**Background**

Makers of small assembled goods need to load machines, fit parts and pack at benches where a large robot does not fit. They need a compact six-axis industrial arm that bolts to a bench and handles light parts on all sides. The controller stands in its own cabinet and runs on single-phase 230 V.

**Goals**

- Carry 3 kg, with the load's centre up to 80 mm ahead of the tool flange and 50 mm off its axis.
- Reach 580 mm from the shoulder axis to the wrist centre.
- Move at 250°/s on the three main axes, 320°/s in forearm roll and wrist bend, and 420°/s at the flange.
- Swing through at least 300° in all, lean the arm 90° forwards and backwards, and bend the wrist 100° each way.
- Return to a taught point within 0.02 mm.
- Hold the load when power is cut, and know its position at the next start without a reference run.
- Bring ten signals and four 4 mm air lines to the forearm, with no cable or hose loose outside.

**Constraints**

- Mass below 28 kg, so that two people can place it.
- The part that does not swing fits within 200 x 330 mm of bench, cable plugs excluded.
- Bench fixing: four M10 bolts on a 150 mm square.
- Tool interface: ISO 9409-1-31.5-4-M5.
- Dry indoor use, protection IP30.
- If control is lost at full speed, each of the three main axes must end on a mechanical stop.
- 2,000 arms a year. The maker builds automation equipment. Lasting tooling is allowed for repeated pieces, but assembly is by hand at benches, so every screw must be reachable with a straight driver or key.

The designer's answer:

**What the load asks of each joint**

I start with the arm stretched out level. I split the reach into 270 mm from shoulder to elbow, then a forearm 302 mm long whose axis lies 70 mm above the elbow. Its diagonal is √(302² + 70²) = 310 mm, so the wrist centre reaches 580 mm. Axes 4, 5 and 6 meet there, which keeps the control simple. The flange is 72 mm further on.

With the load at its worst corner, its lever is √(732² + 50²) = 734 mm from the shoulder: 3 × 9.81 × 0.734 = 22 N m. I estimate the moving links at 11.5 kg, centred 0.29 m out, which adds 33 N m. The shoulder therefore holds about 55 N m. The elbow holds about 24 N m by the same estimate. At the wrist bend the load's lever is √(152² + 50²) = 160 mm, or 4.7 N m, and about 5 N m with the tilting unit. Forearm roll sees about the same with the wrist bent. The flange sees 3 × 9.81 × 0.05 = 1.5 N m.

Repeatability rules out ordinary gear trains with backlash, so every joint gets a strain-wave reducer with its own crossed-roller bearing.

| Axis | Needs, static | Reducer, rated / peak | Motor, ratio |
|---|---|---|---|
| 1 swing | acceleration only | 87 / 217 N m | 400 W, 120:1 |
| 2 shoulder | 55 N m | 87 / 217 N m | 400 W, 120:1 |
| 3 elbow | 24 N m | 31 / 70 N m | 200 W, 100:1 |
| 4 roll | 5 N m | 7 / 23 N m | 100 W, 50:1 |
| 5 bend | 5 N m | 5.4 / 16 N m | 50 W, 80:1 |
| 6 flange | 1.5 N m | 3.5 / 8.3 N m | 33 W, 50:1 |

Up to 3,000 rpm the reducers set the continuous limits, not the motors. A 400 W motor rated at 3,000 rpm gives 1.27 N m, and 1.27 × 120 × 0.7 = 107 N m. At 250°/s it turns at 5,000 rpm, and holding 55 N m at that speed takes 240 W at the joint, or about 340 W from the motor. Each motor has a spring-set brake and an absolute encoder, and a battery in the base keeps the turn counts.

**A small footprint, and a harness that has to turn with it**

Drive 1 stands upright in a round pedestal. Reducer, adapter and motor are 156 mm long together, and the motor ends 7.5 mm above the pedestal's floor. A hollow drive would let the cables rise through the middle, but a standard motor with a solid shaft would have to move aside and need a belt. That puts belt stretch into the axis that turns everything. Instead the harness makes a loop round the drive, in a greased plastic channel. Its mean bend radius is 42 mm, nine times the thickest 4.5 mm cable.

Axis 1 has no second bearing, so the shoulder's 217 N m tilts its reducer. I choose the version with the large bearing, good for 258 N m. The 41 N m left must also take the sideways force at shoulder height. Upright at peak torque, arm and load push back with an estimated 217 × 5.5 kg m / 2.7 kg m² = 440 N. At 0.13 m that is 57 N m, too much, so the controller must hold the shoulder to about 200 N m. That limit is still to be set, and proved by test.

The shoulder drive lies across the swing housing. A one-sided lower arm would save a casting and a bearing, but these drives have solid shafts, so the harness would have to hang outside. I use two sides joined by a cross-piece. The second side turns on a hollow spigot in a 100 x 125 x 13 bearing, and its 93 mm bore passes both the motor's tail and the harness. The elbow has a smaller hollow spigot, for the harness alone, in a 55 x 72 x 9 bearing.

**Keeping motors out of the elbow and wrist width**

An in-line elbow drive would be 37 + 10 + 90 = 137 mm long, in a barrel 89 mm wide. Motor 3 therefore sits in the cross-piece, 150 mm below the elbow, and drives through a 1:1 toothed belt. At 70 N m peak and 70 % efficiency the belt pulls 1 N m / 19.1 mm = 52 N, which is light for a 9 mm belt. The wrist bend has the same problem: in line, its motor would reach at least 113 mm from the middle, where the cover now ends at 63.5 mm. It lies 90 mm behind the axis with a 6 mm belt. The price is that both brakes act through belts, so a broken belt lets that joint drop. That stays open until a brake on each input shaft has been weighed against it. The manual, still to be written, must say when to check and replace both belts, and to prop the forearm and hand before reaching beneath them.

Drives 4 and 6 have room to be in line. Motor 6's leads pass through the hollow journal opposite reducer 5.

**Castings, and the joints between them**

The nine castings are A356 aluminium, poured in gravity dies. At 2,000 a year steel dies pay back. Milling them from solid would cut most of the metal away, and high-pressure die casting cannot form closed rooms with steel cores. Sand cores make those rooms. The shapes mostly get 1° of draft, and 1.5 mm of stock where a face is milled. Walls are 5 to 6 mm in the pedestal, about 4.5 mm in the elbow and 3.5 to 4 mm in the rims of the lower arm and wrist.

Each link centres on its reducer's output by a 1.5 mm deep pilot, and friction carries the torque. At the shoulder, eight M8 screws on a 42 mm circle may pull only 13 kN each, or their bare heads would crush the casting; they hold 8 × 13,000 × 0.15 × 0.021 = 328 N m against 217. At the elbow, six M5 at 7 kN on 27 mm hold only 85 N m against 70. There I add two dowels, and a steel ring that spreads the screws' pull over the cast web.

Motor adapters are turned from 6061, and the input shafts and tool flange from 42CrMo4. The covers are moulded in ABS with 2.5 mm walls. The cable liners are moulded in PA6, with room to swell. Motors, reducers, bearings, belts, pulleys and connectors are bought.

**Catching an overrun**

With an estimated 2.7 kg m² at full reach, 250°/s (4.36 rad/s) carries ½ × 2.7 × 4.36² = 26 J. Bare steel stops would turn that into a very high force. Polyurethane rings on steel cores take it instead. At 20 MPa mean pressure, 26 J displaces 1.3 cm³. On axis 1 a 42 mm ring gives about 11 mm, so the mean force is 2.4 kN. Axis 2 has room only for 28 mm rings, which give about 5 mm and 5.2 kN. They land in hollow cradles cast into the swing housing, so that more of the ring works. At 81 mm from the axis, 5.2 kN makes about 420 N m. That also tilts reducer 1, beyond its 258 N m, a miss that has to be mended: the rings need over 8 mm of travel, or reducer 1 a stronger bearing.

Forwards, axis 2's ring touches at about 111°. Backwards that would be too late: with the elbow folded back over the rear box, which the elbow cover clears up to 100°, the cover would strike first. The rear cradle therefore sits higher, on a wider lug, and its ring touches at 94°. Even if the ring gives its whole 7 mm of rubber, 5° at 81 mm, the arm ends at 99°. That leaves 1°, or 1.4 mm at a cradle left as cast, whose tolerance must be worked out.

**Building it by hand**

I build from the base upwards. Each wave generator goes onto its shaft and into its reducer on the bench. The swing housing's six screws are driven from below: four past the foot, two through holes in it. The support side of the lower arm goes on before reducer 3 is tightened, so the bearings set the alignment. Motor 3 enters through a window in that side. Both belt motors slide 3 mm in slots, and their pulleys have no flanges, so a belt goes on from the side. The harness is threaded as each joint closes, and the covers go on last. For service, the connector plate comes out 110 mm with the encoder board on it.

**Check against the brief**

- Payload: not shown yet. The wrist bend is tightest, at 5 of 5.4 N m, with the tilting unit estimated and acceleration left out. Its weight and the torque over a working cycle have to be calculated.
- Reach: met, 580 mm.
- Speeds: open. Axes 1 and 2 need 5,000 rpm, to be checked against the limits of motor and reducer, then tested under load.
- Travel: met. Swing is 330° against 300°, and bend 120° each way against 100°. The shoulder leans 110° forwards and 92° backwards, against 90°.
- Repeatability: to be tested.
- Holding and position memory: a brake and battery-backed encoder on every axis; holding to be tested.
- Services: met. The ten signals and four air lines come out on top of the elbow.
- Mass: met, about 25 kg against 28.
- Footprint: met, 180 x 294 mm over foot and sockets, against 200 x 330.
- Bench and tool interfaces: met, with four 12 mm holes on a 150 mm square, and four M5 on 31.5 mm round a 20 mm recess with a 5 mm pin hole. I allow 600 N m of tilt at the foot in an overrun, an estimate to be tested. Over 150 mm that is 4 kN, shared by two M10 bolts.
- IP30: to be tested.
- Stops: in place, but not met in strength: an overrun of axis 2 overloads reducer 1's bearing, as shown above. All three main axes have stops on which the ring meets first, and backwards the shoulder ends at 94 + 5 = 99°, nominally before a folded elbow's cover can meet the rear box. The 26 J leaves out the spinning rotors, which add to it, and axis 1's ring has only 1 of its 12 mm left for them. The full energy must be summed and the rings enlarged to suit; then energy and force are to be tested. Axes 4 to 6 have no dampers and rely on the controller and brakes.
- Screw access: planned for straight drivers and keys in the order of assembly; to be tested on the first build.

design.py (build123d, millimetres) builds the pieces and their assembly, and ends with product, the parts list, where each made piece names the folder of its shop programs. Its other words: bodies: what moves as one, the first standing still; joins: how the copies of a body hold; joints: a tree, each at 0 in the pose drawn; couples: gears, screws, belts and cables; cables: drawn only; order: each copy with the way it comes from, and how far; show: about six seconds of the product at work; stands: false if it is held, hung or bolted down; mounted: what a wall, door or bench holds; in_place: wound, tied or threaded where it sits; yearly: how many are made in a year; spec: the ratings, loads, sizes and flows of such a product; drives: what moves each axis; tools: tool points with their payload. Part 1 of 4:

FILE: design.py
"""Six-axis industrial arm: 3 kg at 580 mm, 25 kg.

Every link is drawn in its own frame, +X forward, +Y to the drive side, +Z up.
A casting is its outside less its cored room, with stock on; make_<piece>() then machines it.
"""

import math
from functools import cache
from typing import NamedTuple

from build123d import *


# ---------------------------------------------------------------- axes
SHOULDER_Z, ARM_L, FORE_Z, FORE_L, HAND_L = 290, 270, 70, 302, 72
POSE = {"swing": 0, "shoulder": -22.5, "elbow": -5, "roll": 25, "bend": 6, "flange": 0}
RANGE = {"swing": (-165, 165), "shoulder": (-92, 110), "elbow": (-110, 70), "roll": (-160, 160), "bend": (-120, 120), "flange": (-400, 400)}

# ---------------------------------------------------------------- shop practice
DRAFT, STOCK, COVER_WALL, LEAD_IN = 1, 1.5, 2.5, 0.5
PLAY, WIDE_PLAY, BOND, TIGHT = 0.04, 0.1, 0.03, 0.02      # on the diameter: pilots, the drives' seats, bearings in retaining compound, press fits
PITCH = {2.5: 0.45, 3: 0.5, 4: 0.7, 5: 0.8, 6: 1, 8: 1.25}
CLEAR = {2.5: 2.9, 3: 3.4, 4: 4.5, 5: 5.5, 6: 6.6, 8: 9}
HEAD = {2.5: 4.5, 3: 5.5, 4: 7, 5: 8.5, 6: 10, 8: 13}
KEY = {2.5: 2, 3: 2.5, 4: 3, 5: 4, 6: 5, 8: 6}
BUTTON = {3: (5.7, 2), 4: (7.6, 2.5), 8: (14, 5)}      # ISO 7380: head and key
KEYWAY = {2: (1.2, 1), 3: (1.8, 1.4), 4: (2.5, 1.8)}      # DIN 6885: depth in the shaft and in the hub
LOCK_WASHER = {3: (7, 0.6), 4: (9, 1), 5: (11, 1.2)}      # DIN 6908, conical and captive: diameter and thickness
DOWEL_FLOAT = 1      # a dowel that only clocks its piece may shift so far in its slot
SUNK_HEAD = (6.72, 1.86)      # ISO 10642 M3
MARK_W, MARK_L, MARK_DEPTH = 2, 5, 1      # a pair of notches lines up at each axis's zero, on the cable side


# ---------------------------------------------------------------- drives
class Plug(NamedTuple):
    """Latching six-pole cable plug: its body, and how deep it mates."""
    wide: float
    high: float
    long: float
    mates: float


# A power plug has a tongue that goes into its socket, an encoder plug goes over a header: neither mates in the other's place.
LARGE_PLUG, SMALL_PLUG, ENCODER_PLUG = Plug(14, 12, 15, 5), Plug(11, 8, 12, 4), Plug(8, 6, 10, 4)


class Motor(NamedTuple):
    """Short robot servo motor with brake, absolute encoder, shaft seal and tapped flange; z = 0 is its flange, the shaft points to +z.

    A shaft with a key has a shoulder, the others have a flat. A motor without a plug has potted leads.
    """
    name: str
    frame: float
    corners: float
    length: float
    pilot: float
    pcd: float
    screw: float
    shaft: float
    shaft_l: float
    tip: float
    key: float
    plug: Plug
    grams: float


class Reducer(NamedTuple):
    """Strain-wave unit with crossed-roller bearing, lip seal and an O-ring in each face; z = 0 is its output face, the input is at -z."""
    name: str
    flange: float
    flange_t: float
    nose: float
    length: float
    recess: float
    pcd: float
    holes: int
    screw: float
    out: float
    out_t: float
    out_pcd: float
    out_holes: int
    out_screw: float
    wave: float
    shaft: float
    seat: float
    tip: float
    grams: tuple


MOTOR_400 = Motor("AC servo motor 400 W 200 V, 60 frame, 24 V brake, 17-bit absolute encoder", 60, 79, 100, 50, 70, 5, 14, 30, 5, 0, LARGE_PLUG, 1600)
MOTOR_200 = Motor("AC servo motor 200 W 200 V, 60 frame, 24 V brake, 17-bit absolute encoder", 60, 79, 90, 50, 70, 5, 11, 25, 4, 4, LARGE_PLUG, 1250)
MOTOR_100 = Motor("AC servo motor 100 W 200 V, 40 frame, 24 V brake, 17-bit absolute encoder", 40, 52, 88, 30, 46, 3, 8, 25, 3, 0, SMALL_PLUG, 650)
MOTOR_50 = Motor("AC servo motor 50 W 200 V, 40 frame, 24 V brake, 17-bit absolute encoder", 40, 52, 70, 30, 46, 3, 8, 22, 3, 2, SMALL_PLUG, 500)
MOTOR_30 = Motor("AC servo motor 33 W 200 V, 25 frame, 24 V brake, 17-bit absolute encoder, with leads", 25, 33, 66, 20, 28, 2.5, 6, 16, 2.5, 0, None, 200)
# Axis 1 has no second bearing, and the shoulder's 217 N m tilts it: its unit has the large bearing.
SIZE_25L = Reducer("strain wave reducer size 25, 120:1, with large crossed-roller bearing (258 N m of tilt) and seals", 107, 37, 86, 46, 84, 96, 10, 5, 80, 20, 60, 8, 8, 61, 14, 26, 5,
                   (1250, 560, 160))
SIZE_25 = Reducer("strain wave reducer size 25, 120:1, with crossed-roller bearing and seals", 107, 20, 86, 46, 84, 96, 10, 5, 68, 17, 42, 8, 8, 61, 14, 26, 5, (950, 390, 160))
SIZE_17 = Reducer("strain wave reducer size 17, 100:1, with crossed-roller bearing and seals", 79, 12, 63, 37, 56, 71, 8, 4, 48, 14, 27, 6, 5, 42, 10, 19, 4, (430, 180, 70))
SIZE_14 = Reducer("strain wave reducer size 14, 50:1, with crossed-roller bearing and seals", 73, 10, 56, 36, 56, 65, 8, 4, 38, 13, 23, 6, 4, 35, 8, 21, 3, (360, 115, 45))
SIZE_14F = Reducer("flat strain wave reducer size 14, 80:1, with crossed-roller bearing and seals", 55, 4, 42, 23, 38, 49, 6, 3, 30, 9, 18, 6, 3, 33, 6, 12.5, 2.5, (95, 60, 25))
SIZE_11 = Reducer("strain wave reducer size 11, 50:1, front flange, with crossed-roller bearing and seals", 68, 11, 44, 26, 0, 58, 9, 3, 30, 10, 13, 4, 3, 28, 6, 15,
                  2.5, (250, 58, 22))
OUT_PROUD, PILOT_DEPTH, FLAT = 3, 1.5, 0.5      # the output stands proud of its housing; links centre on it; depth of the flats on shafts
ADAPTER_T, SPIGOT_H = 8, 2
OUT_PIN_DEPTH = 7      # of the dowel holes in reducer 3's output
HAND_ADAPTER_T, HAND_ADAPTER_PCD, HAND_ADAPTER_ANGLE, HAND_PILOT = 5, 37, 25, 41      # reducer 6 has a spigot for its adapter
HAND_SUNK = 3.3      # motor 6's screw heads and washers lie under the adapter's face
SHOULDER_H, WAVE_GAP = 3, 3      # a keyed shaft's shoulder from the motor's flange; a wave generator's hub from the input face

# ---------------------------------------------------------------- base
FOOT, FOOT_T, FOOT_R, BOLT_SQUARE, BOLT_D, BOLT_SEAT = 180, 12, 14, 150, 12, 24      # four M10 foundation bolts
FOOT_PINS, FOOT_PIN_D = [(80, -55), (-80, 55)], 6      # two 6 H7 locating holes
DRIVER_D = 8      # a driver reaches the two rear skirt screws through the foot
PEDESTAL_R, PEDESTAL_H, BASE_WALL = 89.5, 166, 6
DECK_Z, DECK_T, DECK_REAR = 57, 6, -59.5      # floor of the trough in which the harness rolls
RIB_ANGLES = (0, 65, -65, 130, -130)      # ribs under the deck tie drive 1's tower to the wall and the foot
SEAT_RING = 10.5      # the ring that takes drive 1's screws is cored out under its pilot
LINER_WALL, LINER_TOP, LINER_HUB_H, LINER_SCREW_ANGLES = 2.5, 164, 55, (0, 130, -130)      # plastic liner of the trough
TROUGH_WALL, LINER_ROOM = 5, 1      # the pedestal's wall above the deck, and the room in which the liner swells, warm and damp
LINER_MOUTH_H, LINER_MOUTH_Y = 63, 56      # its mouth lets the fixed leg in; the wall's ends are chamfered back to LINER_MOUTH_Y
BOX_W, BOX_STEP_X, BOX_X, BOX_Z, BOX_TOP, BOX_BLEND = 125, -120, -143, 8, 152, 20
HOOD_X, HOOD_Z, HOOD_TOP, HOOD_WALL, HOOD_BOSS_X = -185, 16, 140, 4, -196
LEDGE_Z, LEDGE_IN = 22, 4      # the hood and the end of the box step in along their lower edges
HOOD_SCREWS = [(y, z) for y in (-51.5, 51.5) for z in (33, 85)]
HOOD_RIB, HOOD_RIB_AT = 4.4, 5.4      # a rib on each side of a screw carries its pull to the joint face
PANEL_W, PANEL_H, PANEL_T, PANEL_Z = 84, 112, 4, 78      # connector plate
WINDOW_W, WINDOW_H = 70, 92
PANEL_SCREWS = [(y, PANEL_Z + z) for y in (-34, 34) for z in (-51, 51)]
POWER_AT, USER_AT, SIGNAL_AT = (-1, 55), (-1, 83.5), (-1, 108)      # sockets
POWER_SHELL, SIGNAL_SHELL = (31.8, 36.5, 29.4), (22.2, 28.6, 23)      # barrel, square flange and screw square of MIL-C-26482 shells 20 and 14
AIR_AT = [(-28, 73 + 15 * k) for k in range(4)]
UNION_THREAD, UNION_HEX, UNION_IN = 10, 12, 15      # M10 x 1 bulkhead union; how far it reaches in
SHELF_Y, SHELF_L, SHELF_H, SHELF_T, SHELF_FOOT = 32, 92, 76, 1.5, 16      # board bracket
SHELF_SCREWS = [(22, PANEL_Z + z) for z in (-30, 30)]
BOARD_L, BOARD_H, BOARD_T, BOARD_X, STANDOFF = 60, 70, 1.6, -126, 8.5      # encoder board
BOARD_HOLES = [(u, v) for u in (-25.5, 25.5) for v in (-30.5, 30.5)]
CELL_X, CELL_SCREWS, CLINCH_D = -166, 62, 4.2      # battery
ENCODER_PLUGS, CELL_PLUG, LINK_PLUG, BOARD_PLUG_H = [(-18, 8.5 * k - 22) for k in range(6)], (-14, 29), (8, 27), 5.7
EARTH_AT = (-49.5, 120)      # earth screw
HOOD_BOSS_H, EARTH_BOSS_H = 11, 9      # bosses on the box's thin sides
DAMPER_1_R, DAMPER_1_Z, DAMPER_PAD = 119, 153.5, 34      # axis 1's damper, on a pad behind the pedestal
RISE_Y, BASE_TIE_AT = -33, (-106, -50, 66)      # where the harness rises from the floor of the box, and the screw of its tie

# ---------------------------------------------------------------- swing
PLATE_R, PLATE_Z, PLATE_TOP, PLATE_HUB_R, PLATE_HUB_TOP = 107, 168, 179, 53, 184.5
OUT_1 = PLATE_Z + PILOT_DEPTH      # height of reducer 1's output face
SEAT_1 = OUT_1 - SIZE_25L.length - ADAPTER_T
STOP_R, NOSE_X, NOSE_R, MARK_1_ANGLE = 112, 125, 40, -155
STOP_D, STOP_L, STOP_ROOT = 16, 14, 1      # axis 1's solid stop pin
STOP_FOOT, STOP_SOCKET, STOP_SUNK = 20, 3, 4.5      # its foot stands in a socket, drawn in by an M8 screw that is sunk in the nose
TROUGH_R, STEM_Y, HARNESS_WINDOW = 68.5, -6, (-82.5, -55, -25, 6)      # the harness comes up through the plate
SKIRT = [(103, PLATE_TOP), (102, 188), (96, 194), (78, 200), (30, 207)]
SKIRT_FLAT, SKIRT_SCREW_R, SKIRT_SCREW_ANGLES, SKIRT_PIN_ANGLES = 99, 96, (14, 76, 124, -14, -76, -124), (42, -100)
SKIRT_SUNK = 5.5      # the skirt screws' heads are sunk to pass over axis 1's damper
STEM_L, STEM_W, STEM_BLEND, BARREL_R, BARREL_Y = 124, 80, 5, 67, 48
HUMP_X, HUMP_W, HUMP_LOW, HUMP_HIGH = -99, 90, 198, 211
SKIRT_RIM, SKIRT_BOSS, SKIRT_PIN_BOSS = 9, 12, 10      # the rim is cored out to one width, between bosses for its screws and dowels
OUT_2 = 72      # y of reducer 2's output face
SEAT_2 = OUT_2 - SIZE_25.length - ADAPTER_T
FEED_D, FEED_DROP, FEED_PAD_UP = 30, 14, 3      # a cast neck under axis 2 feeds drive 2's seat through a pad that ends just over the axis
FEED_Y = BARREL_Y + 2 * STOCK      # the neck ends clear of the cast rim, where a saw takes its riser off
LUG_X, LUG_Z = (28, 50), (199, 240)      # front stop lug of axis 2, between the skirt and the barrel
REAR_LUG_X, REAR_LUG_Z = (-70, -28), (194, 240)      # the rear one is wider, for its cradle sits higher
STOP_2, CRADLE_D, CRADLE_Y, CRADLE_L, CRADLE_LEAN = (94, 111), 32, -33, 45, 12      # at STOP_2, backward and forward, a damper lands in a cradle, cast into its lug and the stem's corner
BEARING_2, BEARING_3, BEARING_5 = (100, 125, 13), (55, 72, 9), (25, 37, 7)      # 61820, 61811, 6805
GUIDE_Y, GUIDE_WALL, GUIDE_R, GUIDE_FLANGE_R, GUIDE_FLANGE_T = SEAT_2 - 13, 2, 46, 56, 2.5      # plastic guide over motor 2
GUIDE_KNEE, GUIDE_CAP_R, GUIDE_L, GUIDE_SCREW_R, GUIDE_SCREW_ANGLES = 66, 29, 91.5, 51, (36, 144, 216, 324)
GUIDE_ROOM, GUIDE_HOLE, GATE_FLAT = 0.6, 4.8, 1      # its flange has room to swell, coarse holes, and a flat that hides the gate's stub
SHOULDER_TIE_Y = -29.5      # a tie holds the harness on motor 2

# ---------------------------------------------------------------- lower arm
DISC_R, TOP_R, WAIST_R, FLANK_ANGLE = 70, 45, 90, 1.7
ARM_IN, ARM_FLOOR, ARM_SEAM, ARM_WALL, ARM_PAD = 50, 56, 85, 3.5, 45.5
HUB_R, HUB_TOP = 50, OUT_2 + 10
CROSS_W, CROSS_LOW, CROSS_HIGH, CROSS_CHAMFER, CROSS_END = 84, 85, 155, 9, -45
MOTOR_3_Z, TENSION = 120, 3      # motors 3 and 5 slide by TENSION to tighten their belts
CROSS_SCREWS = [(x, MOTOR_3_Z + z) for x in (-36.5, 36.5) for z in (-18, 18)]
CROSS_PINS = [(x, MOTOR_3_Z) for x in (-36.5, 36.5)]      # dowels between the screws, in slots along the arm
SUPPORT_IN, SUPPORT_OUT, RAMP_Z, SPIGOT_WALL = -49, -58, (190, 194), 3.5
ARM_SCREWS = [(s * x, z) for s in (-1, 1) for x, z in ((49.5, 42), (35.5, 241))]
# Control points of the covers' crowns: inset from the outline, y at the shoulder, y at the elbow.
BELT_CROWN = [(0, ARM_SEAM, ARM_SEAM), (0.5, 95, 92), (9, 105, 98), (33, 106, 99)]
CABLE_CROWN = [(0, -SUPPORT_OUT, -SUPPORT_OUT), (0.6, 82, 74), (0.8, 94, 84), (1, 102, 92), (12, 105, 96), (33, 106, 97)]
CABLE_REVEAL, ELBOW_REVEAL = (1.2, 2.5), (1, 1)      # grooves along two covers' seams: depth and width
DAMPER_2_AT, DAMPER_3_Z, DAMPER_3_PAD, DAMPER_3_PAD_D, DAMPER_3_RIB = (39, 71.5), 212, 7.5, 18, 14
MOTOR_3_WINDOW = (61.5, 63, 6)      # the motor comes out through the support plate
INPUT_3_T, INPUT_3_HUB, INPUT_3_L, BEARING_IN_3, SEAL_3 = 4, 43, 21, (12, 24, 6), (15, 26, 5)
INPUT_3_FLOAT = 0.4      # reducer 3 finds its place on the support bearing's axis before it is tightened
OUT_3 = ARM_PAD - INPUT_3_T - SIZE_17.length
ARM_TIE_Z = (84, 180)

# ---------------------------------------------------------------- elbow
ELBOW_R, ELBOW_Y, ELBOW_WALL, WEB_T = 45, 44.5, 4.5, 8
TRUNK_REAR, TRUNK_FRONT, TRUNK_LOW, TRUNK_CHIN, TRUNK_TOP, TRUNK_REAR_TOP = -78, 97, 33.5, 19, 124, 111
TRUNK_EDGE, TRUNK_HEEL, CHIN_X, CHIN_W, CHIN_Z, CHIN_EDGE = 7, 28, 47, 46, 51, 4
SEAM_X, SEAM_Z, SEAM_ANGLE = 72, 111, 25
ELBOW_SCREWS = [(u, v) for u in (-17, -148) for v in (-33, 33)]
NECK_R, NECK_X, NECK_BORE = 43.5, 139, 78
OUT_4 = 144      # x of reducer 4's output face
SEAT_4 = OUT_4 - SIZE_14.length - ADAPTER_T
STOP_3_AT = (ELBOW_R - 1.5, -29, 1)
CLAMP_D, CLAMP_HOLE, CLAMP_T = 38, 15, 3      # steel ring under the elbow's output screws
RELIEF_D, RELIEF_UP, RELIEF_L = 60, 11, 16      # the wrist's cables lie here while drive 4 goes in
GUARD_R, GUARD_WALL, GUARD_END, GUARD_WINDOW = 38.2, 1.6, 143, (40, 12)      # plastic cup over reducer 4's screws
ROLL_TIE_X = 57      # a tie holds the harness on motor 4
OUTLET_X, OUTLET_AIR_Y = 78, (-32, -17, 17, 32)      # user socket and air outlets on top
GAUGE_X, GAUGE_ANGLE = 127, 32      # seat for the calibration gauge under the neck

# ---------------------------------------------------------------- wrist
WRIST_R, WRIST_REAR, WRIST_SEAM, WRIST_Y, WRIST_WALL, WRIST_FLOOR = 38.5, -150, 48, 63.5, 3.5, 41
WRIST_BEVEL, COLLAR_R, FORK_Y, ROOT_X, ROOT_Z, ROOT_BACK, ROOT_R, ROOT_BLEND = 9, 42.5, 34, -54, 20, -73, 6, 16
WRIST_SCREWS = [(-18, -30.5), (-18, 30.5), (-142.5, 0)]
MOTOR_5_X, MOTOR_5_Y, ACCESS_D = -90, 35, 32
POINTER_AT, POINTER_D, POINTER_H, POINTER_GRIP = (41, 31), 12, 12, 7      # pin that marks axis 4's zero
BULKHEAD_X, BULKHEAD_T, STALK_R, POCKET_R, CABLE_WAY = -118, 5, 21, 35, (32, 23)      # the ring pocket in which the wrist's cables roll, and their way out of it
WRIST_LINER_FLOOR, WRIST_LINER_SCREW_R, WRIST_LINER_WINDOW = 2.5, 29, 16
CHUCK_WAY = 15.5      # flutes in the pocket's wall let the chuck down to the liner's screw holes
WRIST_TIE_Z, WRIST_EARTH_Z, COUPLING_X = 25, -24, -50      # on the cable side; motor 6's leads plug in at COUPLING_X
OUT_5 = 20      # y of reducer 5's output face
INPUT_5_T, INPUT_5_HUB, INPUT_5_L, BEARING_IN_5, SEAL_5 = 3, 25, 7.5, (10, 19, 7), (12, 16, 3)
JOURNAL_FLANGE, JOURNAL_PCD, JOURNAL_SEAT, JOURNAL_BORE = 44, 36, 28, 19
TILT_R, TILT_Y, TILT_NOSE_R, TILT_TAIL_R, TILT_TAIL_X = 37, 34, 32.5, 22, -45
TILT_SIDE = 32.6      # both sides are faced to this, to clear the cast cheeks
OUT_6 = 60
TILT_FACE = OUT_6 - SPIGOT_H - SIZE_11.flange_t
TOOL_D, TOOL_RECESS, TOOL_RECESS_H, TOOL_PCD, TOOL_PIN = 40, 20, 6, 31.5, 5      # ISO 9409-1-31.5-4-M5


# ---------------------------------------------------------------- stops of axes 1 to 3: they meet 1 to 5 degrees past each end of the range
class Damper(NamedTuple):
    """A polyurethane ring on a capped steel core, which stands in a socket and is held by an M8 screw."""
    d: float
    h: float
    core: float
    spigot: float
    socket: float


# At full reach and speed the arm brings 26 J to axes 1 and 2, and 7 J to axis 3; the sockets take the shear.
# At 20 MPa, 26 J displace 1.3 cm3 of a ring: axis 1's gives 11 mm for that and axis 2's 5 mm, before any metal meets. Axis 3's gives 3 to 5 mm.
DAMPER_1, DAMPER_2, DAMPER_3 = Damper(42, 12.5, 18, 18, 6), Damper(28, 14, 14, 19, 3.5), Damper(24, 14, 14, 14, 4)
DAMPER_CAP_T, DAMPER_CAP_LIP, DAMPER_SUNK, DAMPER_3_SUNK = 1.2, 0.75, 8.5, 8
DAMPER_GRIP = 0.5      # a ring's bore is so much under its core
COLLAR_H = 5.5      # axis 3's stop pin is an M8 cap screw on a collar


class Tie(NamedTuple):
    """Cable tie on a screw mount: the room in its loop, and the loop's middle from the screw and from its seat."""
    wide: float
    high: float
    corner: float
    reach: float
    lift: float
    upright: bool = False


TIE_W, TIE_T, TIE_FOOT, TIE_FOOT_T = 4.8, 1.2, 7, 2
BASE_TIE = Tie(21.4, 13, 2, RISE_Y - BASE_TIE_AT[1], 1, True)
SWING_TIE = Tie(13.8, 22.4, 1.5, 17, -5.5, True)
ARM_TIE = Tie(21.4, 13, 2, 17.5, 12)
WRIST_TIE = Tie(10.6, 7.4, 3, 15, -1, True)
COUPLING_TIE = Tie(SMALL_PLUG.wide + ENCODER_PLUG.wide, SMALL_PLUG.high, 0.1, 16.5, SMALL_PLUG.high / 2 + 2)


class Pulley(NamedTuple):
    """HTD pulley with the groove of ISO 13050, and the belt that runs on two of them."""
    teeth: int
    pitch: float
    outside: float
    groove_r: float
    depth: float
    tip_r: float
    width: float
    flange: float
    flange_t: float
    screw: float
    sunk: float
    belt_w: float
    belt_t: float


class Hub(NamedTuple):
    """A pulley's keyed bore, the boss with which it stops on its shaft's shoulder, and whether it has flanges."""
    bore: float
    key: float
    key_l: float
    boss: float
    boss_h: float
    flanged: bool = True


PULLEY_3 = Pulley(24, 5, 37.06, 1.6, 2.2, 0.45, 10.5, 42, 1, 4, 0, 9, 1.7)
PULLEY_5 = Pulley(28, 3, 25.98, 0.95, 1.3, 0.28, 7, 30, 0.75, 3, 2, 6, 1.2)
GROOVE_FLANK = 6
INPUT_HUB_3, INPUT_HUB_5 = Hub(10, 3, 10, 15, 0.5), Hub(8, 2, 6, 12, 0.5)
PULLEY_3_Y = ARM_PAD - INPUT_3_T + INPUT_3_L + INPUT_HUB_3.boss_h      # the inner flanges' faces
PULLEY_5_Y = OUT_5 + SIZE_14F.length + INPUT_5_L + INPUT_HUB_5.boss_h
# The input pulleys' flanges guide the belts; the motors' pulleys have none, so that a belt slides on from the side.
MOTOR_HUB_3 = Hub(MOTOR_200.shaft, MOTOR_200.key, 16, 24, PULLEY_3_Y - ARM_IN - SHOULDER_H, flanged=False)
MOTOR_HUB_5 = Hub(MOTOR_50.shaft, MOTOR_50.key, 14, 16, PULLEY_5_Y - MOTOR_5_Y - SHOULDER_H, flanged=False)
BELT_3_Y, BELT_5_Y = (y + p.flange_t + p.width / 2 for y, p in ((PULLEY_3_Y, PULLEY_3), (PULLEY_5_Y, PULLEY_5)))
END_WASHERS = {3: (3.2, 12, 0, 1), 4: (4.3, 15, 0, 1.2)}


# ================================================================ places
def top(z, x=0, y=0):
    return Plane((x, y, z), (1, 0, 0), (0, 0, 1)).location


def under(z, x=0, y=0):
    return Plane((x, y, z), (1, 0, 0), (0, 0, -1)).location


def near(y, x=0, z=0):
    """A face at y that looks to the drive side; its own y is up."""
    return Plane((x, y, z), (-1, 0, 0), (0, 1, 0)).location


def far(y, x=0, z=0):
    """A face at y that looks to the cable side; its own x and y are the link's x and z."""
    return Plane((x, y, z), (1, 0, 0), (0, -1, 0)).location


def front(x, y=0, z=0):
    return Plane((x, y, z), (0, 1, 0), (1, 0, 0)).location


def back(x, y=0, z=0):
    return Plane((x, y, z), (0, -1, 0), (-1, 0, 0)).location


def polar(radius, angle):
    return radius * math.cos(math.radians(angle)), radius * math.sin(math.radians(angle))


def circle(face, pcd, count, start=None):
    """Places on a bolt circle; the first lies half a step off the face's x unless start is given."""
    start = 180 / count if start is None else start
    return [face * Pos(*polar(pcd / 2, start + 360 * k / count)) for k in range(count)]


def square(face, side):
    return [face * Pos(u * side / 2, v * side / 2) for u in (-1, 1) for v in (-1, 1)]


UP, DOWN, AHEAD, BEHIND, NEAR, FAR = (0, 0, 1), (0, 0, -1), (1, 0, 0), (-1, 0, 0), (0, 1, 0), (0, -1, 0)
FLIP = Rot(180, 0, 0)
SEAM = Pos(SEAM_X, 0, SEAM_Z) * Rot(0, -SEAM_ANGLE, 0)      # the elbow cover's seat


# ================================================================ shapes and features
def revolved(profile):
    """A solid of revolution about z from (r, z) points."""
    return Solid.revolve(Face(Wire.make_polygon([(r, 0, z) for r, z in profile])), 360, Axis.Z)


def rod(d, z0, z1):
    return revolved([(0, z0), (d / 2, z0), (d / 2, z1), (0, z1)])


def post(d, height):
    """A cast or moulded boss of diameter d at z = 0 that narrows with the draft up to height."""
    return revolved([(0, 0), (d / 2, 0), (d / 2 - lean(height), height), (0, height)])


def lug(place, toward, d, reach, height, draft=DRAFT):
    """A boss that is drawn out sideways into the wall beside it."""
    a, b, c, e = (0, d / 2), (0, -d / 2), (reach, -d / 2), (reach, d / 2)
    rim = Wire([Edge.make_three_point_arc(a, (-d / 2, 0), b), Edge.make_line(b, c), Edge.make_line(c, e), Edge.make_line(e, a)])
    return Plane(place.position, toward, Plane(place).z_dir) * Solid.extrude_taper(Face(rim), (0, 0, height), draft)


def block(x0, x1, y0, y1, z0, z1):
    return Solid.make_box(abs(x1 - x0), abs(y1 - y0), abs(z1 - z0), Plane((min(x0, x1), min(y0, y1), min(z0, z1))))


def lean(depth):
    return abs(depth) * math.tan(math.radians(DRAFT))


def outline(points, radius=0):
    shape = Face(Wire.make_polygon([(u, v, 0) for u, v in points]))
    shape = shape if shape.normal_at().Z > 0 else Face(Wire.make_polygon([(u, v, 0) for u, v in reversed(points)]))
    return shape.fillet_2d(radius, shape.vertices()) if radius else shape


def box_outline(u0, u1, v0, v1, radius=0):
    return outline([(u0, v0), (u1, v0), (u1, v1), (u0, v1)], radius)


def prism(shape, y0, y1):
    """An x-z outline drawn out along y."""
    return Solid.extrude(far(y0) * shape, (0, y1 - y0, 0))


def drafted(shape, half, draft=DRAFT):
    """An x-z outline drawn out to both sides of the parting plane y = 0, with draft."""
    one = Solid.extrude_taper(shape, (0, 0, half), draft)
    return far(0) * one.fuse(one.mirror(Plane.XY)).solid()


def barrel(radius, half):
    """A drum about y with draft to both sides of y = 0."""
    return far(0) * Rot(0, 0, -90) * revolved([(0, -half), (radius - lean(half), -half), (radius, 0), (radius - lean(half), half), (0, half)])


class Cut(NamedTuple):
    """A machined feature: the programs are written from these."""
    kind: str
    name: str
    places: list
    sizes: dict
    tool: Solid


CUTS = []


def machine(kind, name, places, tool, **sizes):
    places = places if isinstance(places, list) else [places]
    CUTS.append(Cut(kind, name, places, sizes, tool))
    add([p * tool for p in places], mode=Mode.SUBTRACT)


def skim(name, at, length, width):
    """Faces the stock off a rectangle."""
    machine("skim", name, at, block(-length / 2, length / 2, -width / 2, width / 2, 0, 2 * STOCK), length=length, width=width)


def bore(name, at, d, depth, lead=0, over=2 * STOCK):
    """A milled round seat with a flat floor."""
    mouth = [(d / 2, -lead), (d / 2 + lead, 0), (d / 2 + lead, over)] if lead else [(d / 2, over)]
    machine("bore", name, at, revolved([(0, -depth), (d / 2, -depth), *mouth, (0, over)]), d=d, depth=depth, lead=lead, over=over)


def spigot(name, at, d, depth, clear, lead=LEAD_IN):
    """Mills a round spigot of diameter d, clearing to the diameter clear round it."""
    tool = revolved([(d / 2, -depth), (clear / 2, -depth), (clear / 2, 0), (d / 2 - lead, 0), (d / 2, -lead)])
    machine("spigot", name, at, tool, d=d, depth=depth, clear=clear, lead=lead)


def oblong(width, travel, along=(1, 0)):
    half = Vector(*along) * travel / 2
    side = Vector(-along[1], along[0]) * width / 2
    out = Vector(*along) * (travel + width) / 2
    return Face(Wire([Edge.make_line(-half - side, half - side), Edge.make_three_point_arc(half - side, out, half + side),
                      Edge.make_line(half + side, -half + side), Edge.make_three_point_arc(-half + side, -out, -half - side)]))


def slot(name, at, width, travel, depth, along=(1, 0)):
    tool = Solid.extrude(Pos(0, 0, 1) * oblong(width, travel, along), (0, 0, -depth - 1))
    machine("slot", name, at, tool, width=width, travel=travel, depth=depth, along=along)


def pocket(name, at, length, width, radius):
    """A rectangular seat, one stock deep."""
    tool = Solid.extrude(box_outline(-length / 2, length / 2, -width / 2, width / 2, radius), (0, 0, STOCK + 0.5))
    machine("pocket", name, at, tool, length=length, width=width, radius=radius)


def zero_notch(face, radius, angle):
    """A zero mark in the rim of a round end face."""
    slot("zero mark", face * Rot(0, 0, angle) * Pos(radius - MARK_DEPTH + MARK_W, 0), MARK_W, MARK_W, MARK_L)


def zero_line(at, length, along=(1, 0)):
    """A zero mark along a face."""
    slot("zero mark", at, MARK_W, length - MARK_W, MARK_DEPTH, along)


def point(d):
    """Height of a 140 degree drill point."""
    return d / 2 * math.tan(math.radians(20))


def drill(name, at, d, depth, over=1):
    machine("drill", name, at, revolved([(0, -depth - point(d)), (d / 2, -depth), (d / 2, over), (0, over)]), d=d, depth=depth, over=over)


def sink(name, at, d, depth, over=1):
    """A counterbore or spot face."""
    machine("sink", name, at, rod(d, -depth, over), d=d, depth=depth, over=over)


def ream(name, at, d, depth):
    pilot, deep = round(d - 0.2, 1), depth + 1
    tool = revolved([(0, -deep - point(pilot)), (pilot / 2, -deep), (pilot / 2, -depth), (d / 2, -depth), (d / 2, 1), (0, 1)])
    machine("ream", name, at, tool, d=d, depth=depth, pilot=pilot, deep=deep, over=1)


def tap(name, at, m, depth, pitch=None, over=1):
    pitch = pitch or PITCH[m]
    pilot, deep = round((m - pitch) * 20) / 20, depth + 2 * pitch
    tool = revolved([(0, -deep - point(pilot)), (pilot / 2, -deep), (pilot / 2, -depth), (m / 2, -depth), (m / 2, over), (0, over)])
    machine("tap", name, at, tool, d=m, depth=depth, pitch=pitch, pilot=pilot, deep=deep, over=over)


def turn(profile):
    """The turned body of a piece."""
    CUTS.append(Cut("turn", "profile", [Location()], {"profile": profile}, None))
    with BuildSketch(Plane.XZ) as section:
        Polygon(*profile, align=None)
    revolve(section.sketch, Axis.Z)


class Moulding(NamedTuple):
    """The cavity forms the outside and the holes, the core forms the room."""
    outside: Solid
    room: Solid
    holes: list


def moulded(moulding):
    with BuildPart() as part:
        add(moulding.outside)
        add([moulding.room, *moulding.holes], mode=Mode.SUBTRACT)
    return part.part


def countersink(grip):
    """Room for an M3 countersunk screw; z = 0 is the face, and the head lies 0.1 under it."""
    r, hole = SUNK_HEAD[0] / 2, CLEAR[3] / 2
    return revolved([(0, -grip), (hole, -grip), (hole, hole - r - 0.1), (r + 0.1, 0), (r + 0.1, 0.5), (0, 0.5)])


def cup(side, top_z, radius, choose):
    """A solid of revolution from its side's (r, z) points, closed at the first one's height and at top_z, with the chosen corners rounded."""
    shape = outline([(0, side[0][1]), *side, (0, top_z)])
    return Solid.revolve(far(0) * shape.fillet_2d(radius, [v for v in shape.vertices() if choose(v)]), 360, Axis.Z)


def rounded(solid, radius, choose):
    """The solid with those edges filleted whose middle point passes the test."""
    return solid.fillet(radius, [e for e in solid.edges() if choose(e @ 0.5)])


def on(a, b):
    return abs(a - b) < 0.01


# ================================================================ base
def foot_bolts(z):
    return square(top(z), BOLT_SQUARE)


EARTH = back(BOX_X, *EARTH_AT) * Rot(0, 0, -90)


def hood_screws(x):
    return [back(x, y, z) for y, z in HOOD_SCREWS]


DAMPER_1_SEAT = top(DAMPER_1_Z, -DAMPER_1_R)
BASE_TIE_SEAT = back(*BASE_TIE_AT) * Rot(0, 0, 180)


def skirt_screws(face, z):
    return [face(z, *polar(SKIRT_SCREW_R, a)) for a in SKIRT_SCREW_ANGLES]


def liner_screws(z):
    return [top(z, *polar(TROUGH_R, a)) for a in LINER_SCREW_ANGLES]


@cache
def base_outside():
    half, slope = FOOT / 2, lean(FOOT / 2)
    foot = drafted(box_outline(-half - slope / 2, half + slope / 2, -STOCK - slope, FOOT_T + slope), half)
    foot = rounded(foot, FOOT_R, lambda p: on(abs(p.Y), half) and abs(p.X) > half - 2)
    rear = BOX_X - STOCK - 1
    with BuildPart() as part:
        with BuildSketch(Plane.XZ):      # pedestal with the blend at its root
            with BuildLine():
                Polyline((PEDESTAL_R, FOOT_T + 5), (PEDESTAL_R, PEDESTAL_H + 3), (0, PEDESTAL_H + 3), (0, 2), (PEDESTAL_R + 6, 2), (PEDESTAL_R + 6, FOOT_T - 1))
                RadiusArc((PEDESTAL_R + 6, FOOT_T - 1), (PEDESTAL_R, FOOT_T + 5), 6)
            make_face()
        revolve(axis=Axis.Z)
        add(drafted(box_outline(-half - slope / 2, half + slope / 2, -20, 2 * PEDESTAL_H), half), mode=Mode.INTERSECT)
        add(foot)
        with BuildSketch(Plane.XY.offset(FOOT_T - 2)):      # blends between the pedestal and the box
            with BuildLine():
                root, tip = (-68, BOX_W / 2 - 0.2), polar(PEDESTAL_R - 0.2, 129)
                RadiusArc(root, tip, -BOX_BLEND)
                Polyline(tip, (tip[0], root[1]), root)
            make_face()
            mirror(about=Plane.XZ)
        extrude(amount=BOX_TOP - FOOT_T - 2)
        add(rounded(drafted(box_outline(BOX_STEP_X, -40, BOX_Z, BOX_TOP + 0.5), BOX_W / 2), 3, lambda p: on(abs(p.Y), BOX_W / 2) and p.Z > BOX_TOP - 2))
        add(drafted(box_outline(rear, BOX_STEP_X + 5, LEDGE_Z - 1, HOOD_TOP + 2), BOX_W / 2))
        add(drafted(box_outline(rear, BOX_STEP_X + 5, HOOD_Z - 2, LEDGE_Z + 5), BOX_W / 2 - LEDGE_IN))
        add(rounded(drafted(box_outline(rear, BOX_STEP_X + 5, HOOD_TOP - 5, BOX_TOP + 0.5), BOX_W / 2 - 3), 3, lambda p: on(abs(p.Y), BOX_W / 2 - 3) and p.Z > BOX_TOP - 2))
        add(drafted(box_outline(-DAMPER_1_R - DAMPER_PAD / 2, DAMPER_PAD / 2 - DAMPER_1_R, BOX_TOP - 2, DAMPER_1_Z + STOCK), DAMPER_PAD / 2))
    return part.part


@cache
def base_room():
    inner, trough, tower, soffit = PEDESTAL_R - BASE_WALL, PEDESTAL_R - TROUGH_WALL, SIZE_25L.flange / 2, DECK_Z - DECK_T
    throat, mouth = MOTOR_400.corners / 2 + 1, BOX_W / 2 - BASE_WALL + 1
    box = prism(outline([(DECK_REAR, BOX_Z + 7), (BOX_STEP_X + 8, BOX_Z + 7), (BOX_STEP_X, HOOD_Z + 5), (BOX_X - 5, HOOD_Z + 5), (BOX_X - 5, HOOD_TOP - 5),
                         (BOX_X + 3, HOOD_TOP - 5), (BOX_X + 5, BOX_TOP - 7), (DECK_REAR, BOX_TOP - 7)]), -mouth, mouth)
    box = rounded(box, 10, lambda p: on(p.X, DECK_REAR) and on(abs(p.Y), mouth))
    rib = outline([(tower - BASE_WALL + 0.5, soffit + 3), (tower - BASE_WALL + 0.5, BASE_WALL + 8), (tower - 14, 1), (inner + 1, 1), (inner + 1, soffit + 3)])
    with BuildPart() as part:
        add(revolved([(0, BASE_WALL), (inner - 4, BASE_WALL), (inner, BASE_WALL + 4), (inner, soffit - 1.5), (inner - 1.5, soffit),
                      (tower - BASE_WALL, soffit), (tower - BASE_WALL, SEAT_1 - 19), (tower - SEAT_RING, SEAT_1 - 14), (tower - SEAT_RING, SEAT_1 - 6),
                      (throat, SEAT_1 - 4), (throat, SEAT_1 + STOCK),
                      (tower, SEAT_1 + STOCK), (tower, DECK_Z + 2), (tower + 2, DECK_Z), (trough - 2, DECK_Z), (trough, DECK_Z + 2),
                      (trough, PEDESTAL_H + STOCK), (PEDESTAL_R + 4, PEDESTAL_H + STOCK), (PEDESTAL_R + 4, PEDESTAL_H + 20), (0, PEDESTAL_H + 23)]))
        add(box - [block(BOX_X - 6, BOX_STEP_X + 6, s * (mouth - step), s * BOX_W, *z) for s in (-1, 1)
                   for step, z in ((3, (HOOD_TOP - 4, BOX_TOP)), (LEDGE_IN, (BOX_Z, LEDGE_Z + 6)))])
        add([Rot(0, 0, angle) * prism(rib, -BASE_WALL / 2, BASE_WALL / 2) for angle in RIB_ANGLES], mode=Mode.SUBTRACT)
        for y, z, high in (*[(*at, HOOD_BOSS_H) for at in HOOD_SCREWS], (*EARTH_AT, EARTH_BOSS_H)):      # screw bosses
            add(prism(box_outline(BOX_X - 6, BOX_X + 18, z - high / 2, z + high / 2), y - math.copysign(6, y), math.copysign(mouth + 1, y)), mode=Mode.SUBTRACT)
        add(DAMPER_1_SEAT * revolved([(0, -29), (7, -29), (8, -14), (DAMPER_PAD / 2, -7), (0, -7)]), mode=Mode.SUBTRACT)
        x, y, z = BASE_TIE_AT
        add(block(x - 0.5, x + 10, y + 5, -mouth - 1, z - 5, z + 5), mode=Mode.SUBTRACT)
        add(drafted(box_outline(BOX_X - 22, BOX_X - STOCK, BOX_Z, BOX_TOP + 5), BOX_W / 2 + 4))
    return part.part


@cache
def make_base():
    with BuildPart() as part:
        add(base_outside())
        add(base_room(), mode=Mode.SUBTRACT)
        machine("skim", "sole", under(0), block(-FOOT / 2 - 2, FOOT / 2 + 2, -FOOT / 2 - 2, FOOT / 2 + 2, 0, 4), length=FOOT + 4, width=FOOT + 4)
        drill("foundation bolts", square(under(0), BOLT_SQUARE), BOLT_D, FOOT_T + 2)
        drill("ways for the driver", [p for p in skirt_screws(under, 0) if p.position.X < 0], DRIVER_D, FOOT_T + 3)
        ream("locating pins", [under(0, x, y) for x, y in FOOT_PINS], FOOT_PIN_D, 6)
        bore("pedestal rim", top(PEDESTAL_H), 2 * PEDESTAL_R + 4, 0)
        bore("drive 1 seat", top(SEAT_1), SIZE_25L.flange + 3, 0)
        bore("drive 1 pilot", top(SEAT_1), SIZE_25L.recess, SPIGOT_H + 1, LEAD_IN)
        tap("drive 1 screws", circle(top(SEAT_1), SIZE_25L.pcd, SIZE_25L.holes), SIZE_25L.screw, 12)
        tap("liner screws", liner_screws(DECK_Z), 3, 6.5)
        sink("bolt seats", foot_bolts(FOOT_T), BOLT_SEAT, 0.2, over=4)
        bore("damper pad", DAMPER_1_SEAT, 1.5 * DAMPER_PAD, 0)
        bore("damper socket", DAMPER_1_SEAT, DAMPER_1.spigot, DAMPER_1.socket, LEAD_IN)
        tap("damper screw", DAMPER_1_SEAT * Pos(0, 0, -DAMPER_1.socket), 8, 16.5)
        zero_line(top(BOX_TOP - 0.4, *polar(PLATE_R + 3, MARK_1_ANGLE)), 12, polar(1, MARK_1_ANGLE))
        skim("hood seat", back(BOX_X, 0, (BOX_Z + BOX_TOP) / 2), BOX_W + 4, BOX_TOP - BOX_Z + 4)
        tap("hood screws", hood_screws(BOX_X), 5, 14)
        tap("earth screw", EARTH, 4, 10)
        sink("tie seat", BASE_TIE_SEAT, 12, 0)
        tap("tie screw", BASE_TIE_SEAT, 3, 5.5)
    return part.part


@cache
def trough_liner_moulding():
    """A greased channel in which axis 1's loop rolls; z = 0 lies on the deck. It opens low down toward the box, and is closed all round where the upper leg moves."""
    h, w, slope = LINER_TOP - DECK_Z, LINER_WALL, math.tan(math.radians(DRAFT / 2))
    rim, hub = PEDESTAL_R - TROUGH_WALL - LINER_ROOM, SIZE_25L.flange / 2 + 0.9

    def channel(inset, points):
        shape = outline([(hub + inset, inset), (rim - slope * h - inset, inset), (rim - inset, h), *points])
        return Solid.revolve(far(0) * shape.fillet_2d(3.5 - inset, shape.vertices().group_by(Axis.Y)[0]), 360, Axis.Z)

    crest = hub - slope * LINER_HUB_H
    outside = channel(0, [(hub - slope * h, h)])
    room = channel(w, [(rim - w, h + 1), (hub - slope * h, h + 1), (hub - slope * h, h), (crest, LINER_HUB_H), (crest + w, LINER_HUB_H)])
    jamb = [(-2 * rim, rim), (DECK_REAR, rim), (DECK_REAR, LINER_MOUTH_Y), (DECK_REAR + 5, LINER_MOUTH_Y), (DECK_REAR, LINER_MOUTH_Y - 8)]
    mouth = top(-1) * Solid.extrude_taper(outline([*jamb, *[(x, -y) for x, y in reversed(jamb)]]), (0, 0, LINER_MOUTH_H + 1), DRAFT / 2)
    return Moulding(outside, room.fuse(*[p * countersink(w) for p in liner_screws(w)]), [mouth])


@cache
def make_trough_liner():
    return moulded(trough_liner_moulding())


def panel_screws(x):
    return [back(x, y, z) for y, z in PANEL_SCREWS]


def hood_rim(inset):
    """The hood's outline about its middle, stepped in along the lower edges; inside, the step lies in a rib."""
    middle = (HOOD_Z + HOOD_TOP) / 2
    y, low, ledge, high = BOX_W / 2 - inset, HOOD_Z + inset - middle, LEDGE_Z + 1.75 * inset - middle, HOOD_TOP - inset - middle
    half = [(y - LEDGE_IN, low), (y - LEDGE_IN, ledge - 1), (y, ledge + 1), (y, high)]
    return outline([*half, *[(-u, v) for u, v in reversed(half)]], 3)


@cache
def hood_outside():
    depth, middle = BOX_X - HOOD_X, (HOOD_Z + HOOD_TOP) / 2
    shell = rounded(Solid.extrude_taper(hood_rim(0), (0, 0, depth + STOCK), DRAFT), 2, lambda p: on(p.Z, depth + STOCK))
    with BuildPart() as part:
        add(back(BOX_X + STOCK, 0, middle) * shell)
        for y, z in HOOD_SCREWS:
            add(back(HOOD_X + 1, y, z) * Solid.make_cone(9.5, 6, HOOD_X - HOOD_BOSS_X + 1))
    return part.part


@cache
def hood_room():
    depth, middle = BOX_X - HOOD_X, (HOOD_Z + HOOD_TOP) / 2
    hollow = Solid.extrude_taper(hood_rim(HOOD_WALL), (0, 0, depth + STOCK - HOOD_WALL), 1.5 * DRAFT)
    with BuildPart() as part:
        add(back(BOX_X + STOCK + 1, 0, middle) * rounded(hollow, 1.5, lambda p: on(p.Z, depth + STOCK - HOOD_WALL)))
        add(front(HOOD_X - 1, 0, PANEL_Z) * Solid.extrude_taper(box_outline(-WINDOW_W / 2, WINDOW_W / 2, -WINDOW_H / 2, WINDOW_H / 2, 3), (0, 0, 8), -2 * DRAFT))
        rib = Solid.extrude_taper(box_outline(-6, 10, -HOOD_RIB / 2, HOOD_RIB / 2), (0, 0, depth + STOCK), DRAFT)
        add([front(HOOD_X + HOOD_WALL - 2, y, z + s * HOOD_RIB_AT) * Rot(0, 0, 180 * (y < 0)) * rib for y, z in HOOD_SCREWS for s in (-1, 1)], mode=Mode.SUBTRACT)
    return part.part


@cache
def make_hood():
    with BuildPart() as part:
        add(hood_outside())
        add(hood_room(), mode=Mode.SUBTRACT)
        skim("joint face", front(BOX_X, 0, (HOOD_Z + HOOD_TOP) / 2), BOX_W + 4, HOOD_TOP - HOOD_Z + 4)
        drill("hood screws", hood_screws(HOOD_BOSS_X), CLEAR[5], 18)
        sink("hood screw heads", hood_screws(HOOD_BOSS_X), 9.5, 5.5)
        tap("connector plate screws", panel_screws(HOOD_X), 3, 7)
    return part.part


def panel_at(y, z):
    """A place on the connector plate's outer face."""
    return back(HOOD_X - PANEL_T, y, z)

@cache
def make_connector_plate():
    """Lies in the base's frame."""
    with BuildPart() as part:
        with BuildSketch(Plane(back(HOOD_X, 0, PANEL_Z))):
            RectangleRounded(PANEL_W, PANEL_H, 4)
        extrude(amount=PANEL_T)
        for at, shell in ((POWER_AT, POWER_SHELL), (SIGNAL_AT, SIGNAL_SHELL)):
            machine("laser", "socket", panel_at(*at), rod(shell[0] + 0.5, -PANEL_T - 1, 1), d=shell[0] + 0.5)
            tap("socket screws", square(panel_at(*at), shell[2]), 3, PANEL_T + 1.5)
        drill("plate screws", [panel_at(*p) for p in PANEL_SCREWS], CLEAR[3], PANEL_T + 0.5)
        tap("bracket screws", [panel_at(*p) for p in SHELF_SCREWS], 3, PANEL_T + 1.5)
        tap("user socket", panel_at(*USER_AT), 12, PANEL_T + 2.5, pitch=1)
        tap("air inlets", [panel_at(*p) for p in AIR_AT], UNION_THREAD, PANEL_T + 2.5, pitch=1)
    return part.part


def board_posts(y):
    return [far(y, BOARD_X + u, PANEL_Z + v) for u, v in BOARD_HOLES]


def cell_screws(y):
    return [far(y, CELL_X, PANEL_Z + s * CELL_SCREWS / 2) for s in (-1, 1)]


@cache
def make_board_bracket():
    """An angle of sheet on the inside of the connector plate; lies in the base's frame."""
    corner = (HOOD_X, SHELF_Y)
    with BuildPart() as part:
        with BuildSketch(Plane.XY.offset(PANEL_Z)) as section:
            Polygon(corner, (HOOD_X, SHELF_Y - SHELF_FOOT), (HOOD_X + SHELF_T, SHELF_Y - SHELF_FOOT), (HOOD_X + SHELF_T, SHELF_Y - SHELF_T),
                    (HOOD_X + SHELF_L, SHELF_Y - SHELF_T), (HOOD_X + SHELF_L, SHELF_Y), align=None)
            fillet(section.vertices().sort_by_distance((HOOD_X + SHELF_T, SHELF_Y - SHELF_T, 0))[0], SHELF_T)
            fillet(section.vertices().sort_by_distance((*corner, 0))[0], 2 * SHELF_T)
        extrude(amount=SHELF_H / 2, both=True)
        add([front(HOOD_X, *p) * rod(CLEAR[3], -1, 3) for p in SHELF_SCREWS], mode=Mode.SUBTRACT)
        add([p * rod(CLINCH_D - 2 * TIGHT, -1, 3) for p in board_posts(SHELF_Y) + cell_screws(SHELF_Y)], mode=Mode.SUBTRACT)
    return part.part


@cache
def make_encoder_board():
    with BuildPart() as part:
        with BuildSketch():
            Rectangle(BOARD_L, BOARD_H)
            with Locations(*BOARD_HOLES):
                Circle(1.6, mode=Mode.SUBTRACT)
        extrude(amount=BOARD_T)
    return part.part


# ================================================================ swing
def skirt_pins(face, z):
    return [face(z, *polar(SKIRT_SCREW_R - 1, a)) for a in SKIRT_PIN_ANGLES]


SWING_TIE_SEAT = top(PLATE_TOP, -TROUGH_R, STEM_Y + SWING_TIE.reach) * Rot(0, 0, -90)


@cache
def swing_plate_casting():
    low, high = PLATE_Z - STOCK, PLATE_TOP + STOCK
    angle = math.degrees(math.acos((PLATE_R - NOSE_R) / (NOSE_X - NOSE_R)))      # where the nose leaves the disc
    a, b = Vector(polar(PLATE_R, angle)), Vector(NOSE_X - NOSE_R, 0) + Vector(polar(NOSE_R, angle))
    with BuildPart() as part:
        with BuildSketch(Plane.XY.offset(low)):
            with BuildLine():
                ThreePointArc(a, (-PLATE_R, 0), (a.X, -a.Y))
                Line((a.X, -a.Y), (b.X, -b.Y))
                ThreePointArc((b.X, -b.Y), (NOSE_X, 0), b)
                Line(b, a)
            make_face()
        extrude(amount=high - low, taper=2 * DRAFT)
        add(revolved([(0, high - 1), (PLATE_HUB_R + 1, high - 1), (PLATE_HUB_R, high + 2), (PLATE_HUB_R - 14, PLATE_HUB_TOP + STOCK), (0, PLATE_HUB_TOP + STOCK)]))
        add(top(low - 1) * Solid.extrude_taper(box_outline(*HARNESS_WINDOW, 5), (0, 0, high - low + 2), -2 * DRAFT), mode=Mode.SUBTRACT)
    return part.part


@cache
def make_swing_plate():
    with BuildPart() as part:
        add(swing_plate_casting())
        skim("underside", under(PLATE_Z, (NOSE_X - PLATE_R) / 2), PLATE_R + NOSE_X + 4, 2 * PLATE_R + 4)
        bore("pilot on the output", under(PLATE_Z), SIZE_25L.out + PLAY, PILOT_DEPTH, LEAD_IN)
        drill("output screws", circle(under(OUT_1), SIZE_25L.out_pcd, SIZE_25L.out_holes), CLEAR[8], 18)
        drill("housing screws", skirt_screws(under, PLATE_Z), CLEAR[5], 14)
        sink("housing screw heads", skirt_screws(under, PLATE_Z), 11, SKIRT_SUNK)
        bore("stop socket", under(PLATE_Z, STOP_R), STOP_FOOT, STOP_SOCKET, LEAD_IN)
        drill("stop screw", under(PLATE_Z + STOP_SOCKET, STOP_R), CLEAR[8], 10)
        zero_notch(under(PLATE_Z), PLATE_R, -MARK_1_ANGLE)
        bore("screw face", top(PLATE_HUB_TOP), 2 * PLATE_HUB_R - 16, 0)
        machine("spigot", "housing seat", top(PLATE_TOP + 4), revolved([(PLATE_HUB_R + 1, -4), (NOSE_X + 2, -4), (NOSE_X + 2, 0), (PLATE_HUB_R + 1, 0)]),
                d=2 * PLATE_HUB_R + 2, depth=4, clear=2 * (NOSE_X + 2), lead=0)
        sink("stop screw's head", top(PLATE_TOP, STOP_R), BUTTON[8][0] + 1, STOP_SUNK)
        ream("dowels", skirt_pins(top, PLATE_TOP), 4 - TIGHT, 6)
        tap("tie screw", SWING_TIE_SEAT, 3, 5.5)
    return part.part


def cradles(wall=0):
    """The pockets that axis 2's dampers swing into, or with wall the metal behind them."""
    radius, found = math.hypot(*DAMPER_2_AT), []
    for s, stop in zip((-1, 1), STOP_2):
        angle = stop + math.degrees(math.atan2(*DAMPER_2_AT) - (CRADLE_D - DAMPER_2.d) / 2 / radius)
        (z, x), (up, out) = polar(radius, angle), polar(1, angle - 90 - CRADLE_LEAN)
        found.append(lug(far(CRADLE_Y + wall, s * x, SHOULDER_Z + z), (s * out, 0, up), CRADLE_D + 2 * wall, CRADLE_L, BARREL_Y + CRADLE_Y + wall, -DRAFT))
    return found


@cache
def swing_housing_outside():
    axis = Pos(0, 0, SHOULDER_Z)
    profile = outline([(0, PLATE_TOP - 4), (SKIRT[0][0], PLATE_TOP - 4), *SKIRT[1:], (0, SKIRT[-1][1] + 2)])
    profile = profile.fillet_2d(8, [v for v in profile.vertices() if SKIRT[1][1] <= v.Y <= SKIRT[3][1]])
    skirt = Solid.revolve(front(0) * profile, 360, Axis.Z)
    stem = drafted(box_outline(-STEM_L / 2, STEM_L / 2, PLATE_TOP + 5, SHOULDER_Z), STEM_W / 2)
    stem = rounded(stem, 7, lambda p: on(abs(p.Y), STEM_W / 2) and abs(p.X) > STEM_L / 2 - 2)
    hump = drafted(outline([(HUMP_X, PLATE_TOP + 2), (-50, PLATE_TOP + 2), (-50, HUMP_HIGH + 4), (HUMP_X + 4, HUMP_LOW)]), HUMP_W / 2, 3 * DRAFT)
    hump = rounded(hump, 6, lambda p: p.X < -55 and p.Z > PLATE_TOP + 5 and not on(p.Y, 0))
    with BuildPart() as part:
        add(rounded(skirt.fuse(stem).solid(), STEM_BLEND, lambda p: SKIRT[3][1] < p.Z < SKIRT[-1][1] and abs(p.X) < STEM_L / 2 + 1 and 1 < abs(p.Y) < STEM_W / 2 + 1))
        add(hump & rod(2 * SKIRT[0][0] - 3, PLATE_TOP, SHOULDER_Z))
        add(drafted(box_outline(-150, SKIRT_FLAT, 0, 2 * SHOULDER_Z), SKIRT_FLAT), mode=Mode.INTERSECT)      # flats on the skirt's sides and front
        # Lugs of the axis 2 stops; the rear one stands out past the stem, so it runs on to the parting plane.
        add(far(-STEM_W / 2 + 3) * Solid.extrude_taper(box_outline(*LUG_X, *LUG_Z), (0, 0, BARREL_Y - STEM_W / 2 + 2.5), DRAFT))
        add(far(-1) * Solid.extrude_taper(box_outline(*REAR_LUG_X, *REAR_LUG_Z), (0, 0, BARREL_Y - 1.5), DRAFT))
        add(cradles(), mode=Mode.SUBTRACT)
        add(axis * barrel(BARREL_R, BARREL_Y + STOCK))
        add(seat_feeder())
    return part.part


def feed_place(y):
    return near(y, 0, SHOULDER_Z - FEED_DROP)


def seat_feeder():
    """The pad in the lower half of drive 2's bore and the neck that stands on it; both are milled away."""
    r, seat = SIZE_25.recess / 2, SEAT_2 + STOCK
    pad = block(-r, r, GUIDE_Y - STOCK, seat, SHOULDER_Z - r, SHOULDER_Z + FEED_PAD_UP)
    return [pad, feed_place(FEED_Y) * FLIP * post(FEED_D, FEED_Y - seat)]


@cache
def swing_housing_room():
    inner, throat, end = BARREL_R - BASE_WALL, MOTOR_400.corners / 2 + 1, BARREL_Y + 20
    shoulder, wall, sole = BEARING_2[1] / 2 - 4, GUIDE_Y - STOCK, PLATE_TOP - STOCK
    rim, flat = SKIRT[0][0] - SKIRT_RIM, SKIRT_FLAT - SKIRT_RIM
    dome = revolved([(0, sole), (rim, sole), (rim - 1, 186), (rim - 5, 190), (76, 194), (55, 198), (0, 198)]) & block(-SKIRT_FLAT, flat, -flat, flat, 0, SHOULDER_Z)
    hump = prism(outline([(-88, sole), (-50, sole), (-50, HUMP_HIGH - 2), (-88, HUMP_LOW - 4)]), -28, 28)
    flanks = prism(outline([(-82, sole), (-STEM_L / 2, sole), (-STEM_L / 2, HUMP_HIGH - 8), (-82, HUMP_LOW - 3)]), BASE_WALL + 1 - HUMP_W / 2, HUMP_W / 2 - BASE_WALL - 1)
    bosses = [lug(p, (p.position.X, p.position.Y, 0), d, 10, 20) for places, d in ((skirt_screws, SKIRT_BOSS), (skirt_pins, SKIRT_PIN_BOSS)) for p in places(top, sole)]
    with BuildPart() as part:
        add(near(0, 0, SHOULDER_Z) * revolved([(0, -end), (shoulder - 2, -end), (shoulder, -BARREL_Y), (shoulder, -30), (inner, -25), (inner, wall - 3), (inner - 3, wall),
                                               (throat, wall), (throat, SEAT_2 + STOCK), (inner - 2, SEAT_2 + STOCK), (inner, SEAT_2 + STOCK + 2),
                                               (inner, BARREL_Y + 2), (inner - 2, end), (0, end)]))
        add(revolved([(0, PLATE_TOP - 22), (SKIRT[0][0] + 4, PLATE_TOP - 19), (SKIRT[0][0] + 4, sole), (0, sole)]))
        add([dome.cut(*bosses), hump, flanks])
        add(block(REAR_LUG_X[0] + BASE_WALL, -50, -25, -1 - BASE_WALL, 201, REAR_LUG_Z[1] - BASE_WALL))      # the rear lug is cored out beside its cradle
        add(top(190) * Solid.extrude(box_outline(6 - STEM_L / 2, STEM_L / 2 - 6, 6 - STEM_W / 2, STEM_W / 2 - 6, 4), (0, 0, SHOULDER_Z - BARREL_R - 191)) - cradles(BASE_WALL))
        add(top(190) * Solid.extrude(box_outline(6 - STEM_L / 2, STEM_L / 2 - 6, -26, wall - 2, 4), (0, 0, SHOULDER_Z - 205)))
        hollow = prism(outline([(-STEM_L / 2 + 6, 200), (STEM_L / 2 - 6, 200), (STEM_L / 2 - 6, SHOULDER_Z - 30), (-STEM_L / 2 + 6, SHOULDER_Z - 30)]), 6 - STEM_W / 2, STEM_W / 2 - 6)
        add(hollow - far(0, 0, SHOULDER_Z) * rod(2 * BARREL_R, -50, 50) - cradles(BASE_WALL))
        add(seat_feeder(), mode=Mode.SUBTRACT)
    return part.part


GUIDE_SEAT = far(GUIDE_Y, 0, SHOULDER_Z)


def guide_screws(face):
    return [face * Pos(*polar(GUIDE_SCREW_R, a)) for a in GUIDE_SCREW_ANGLES]
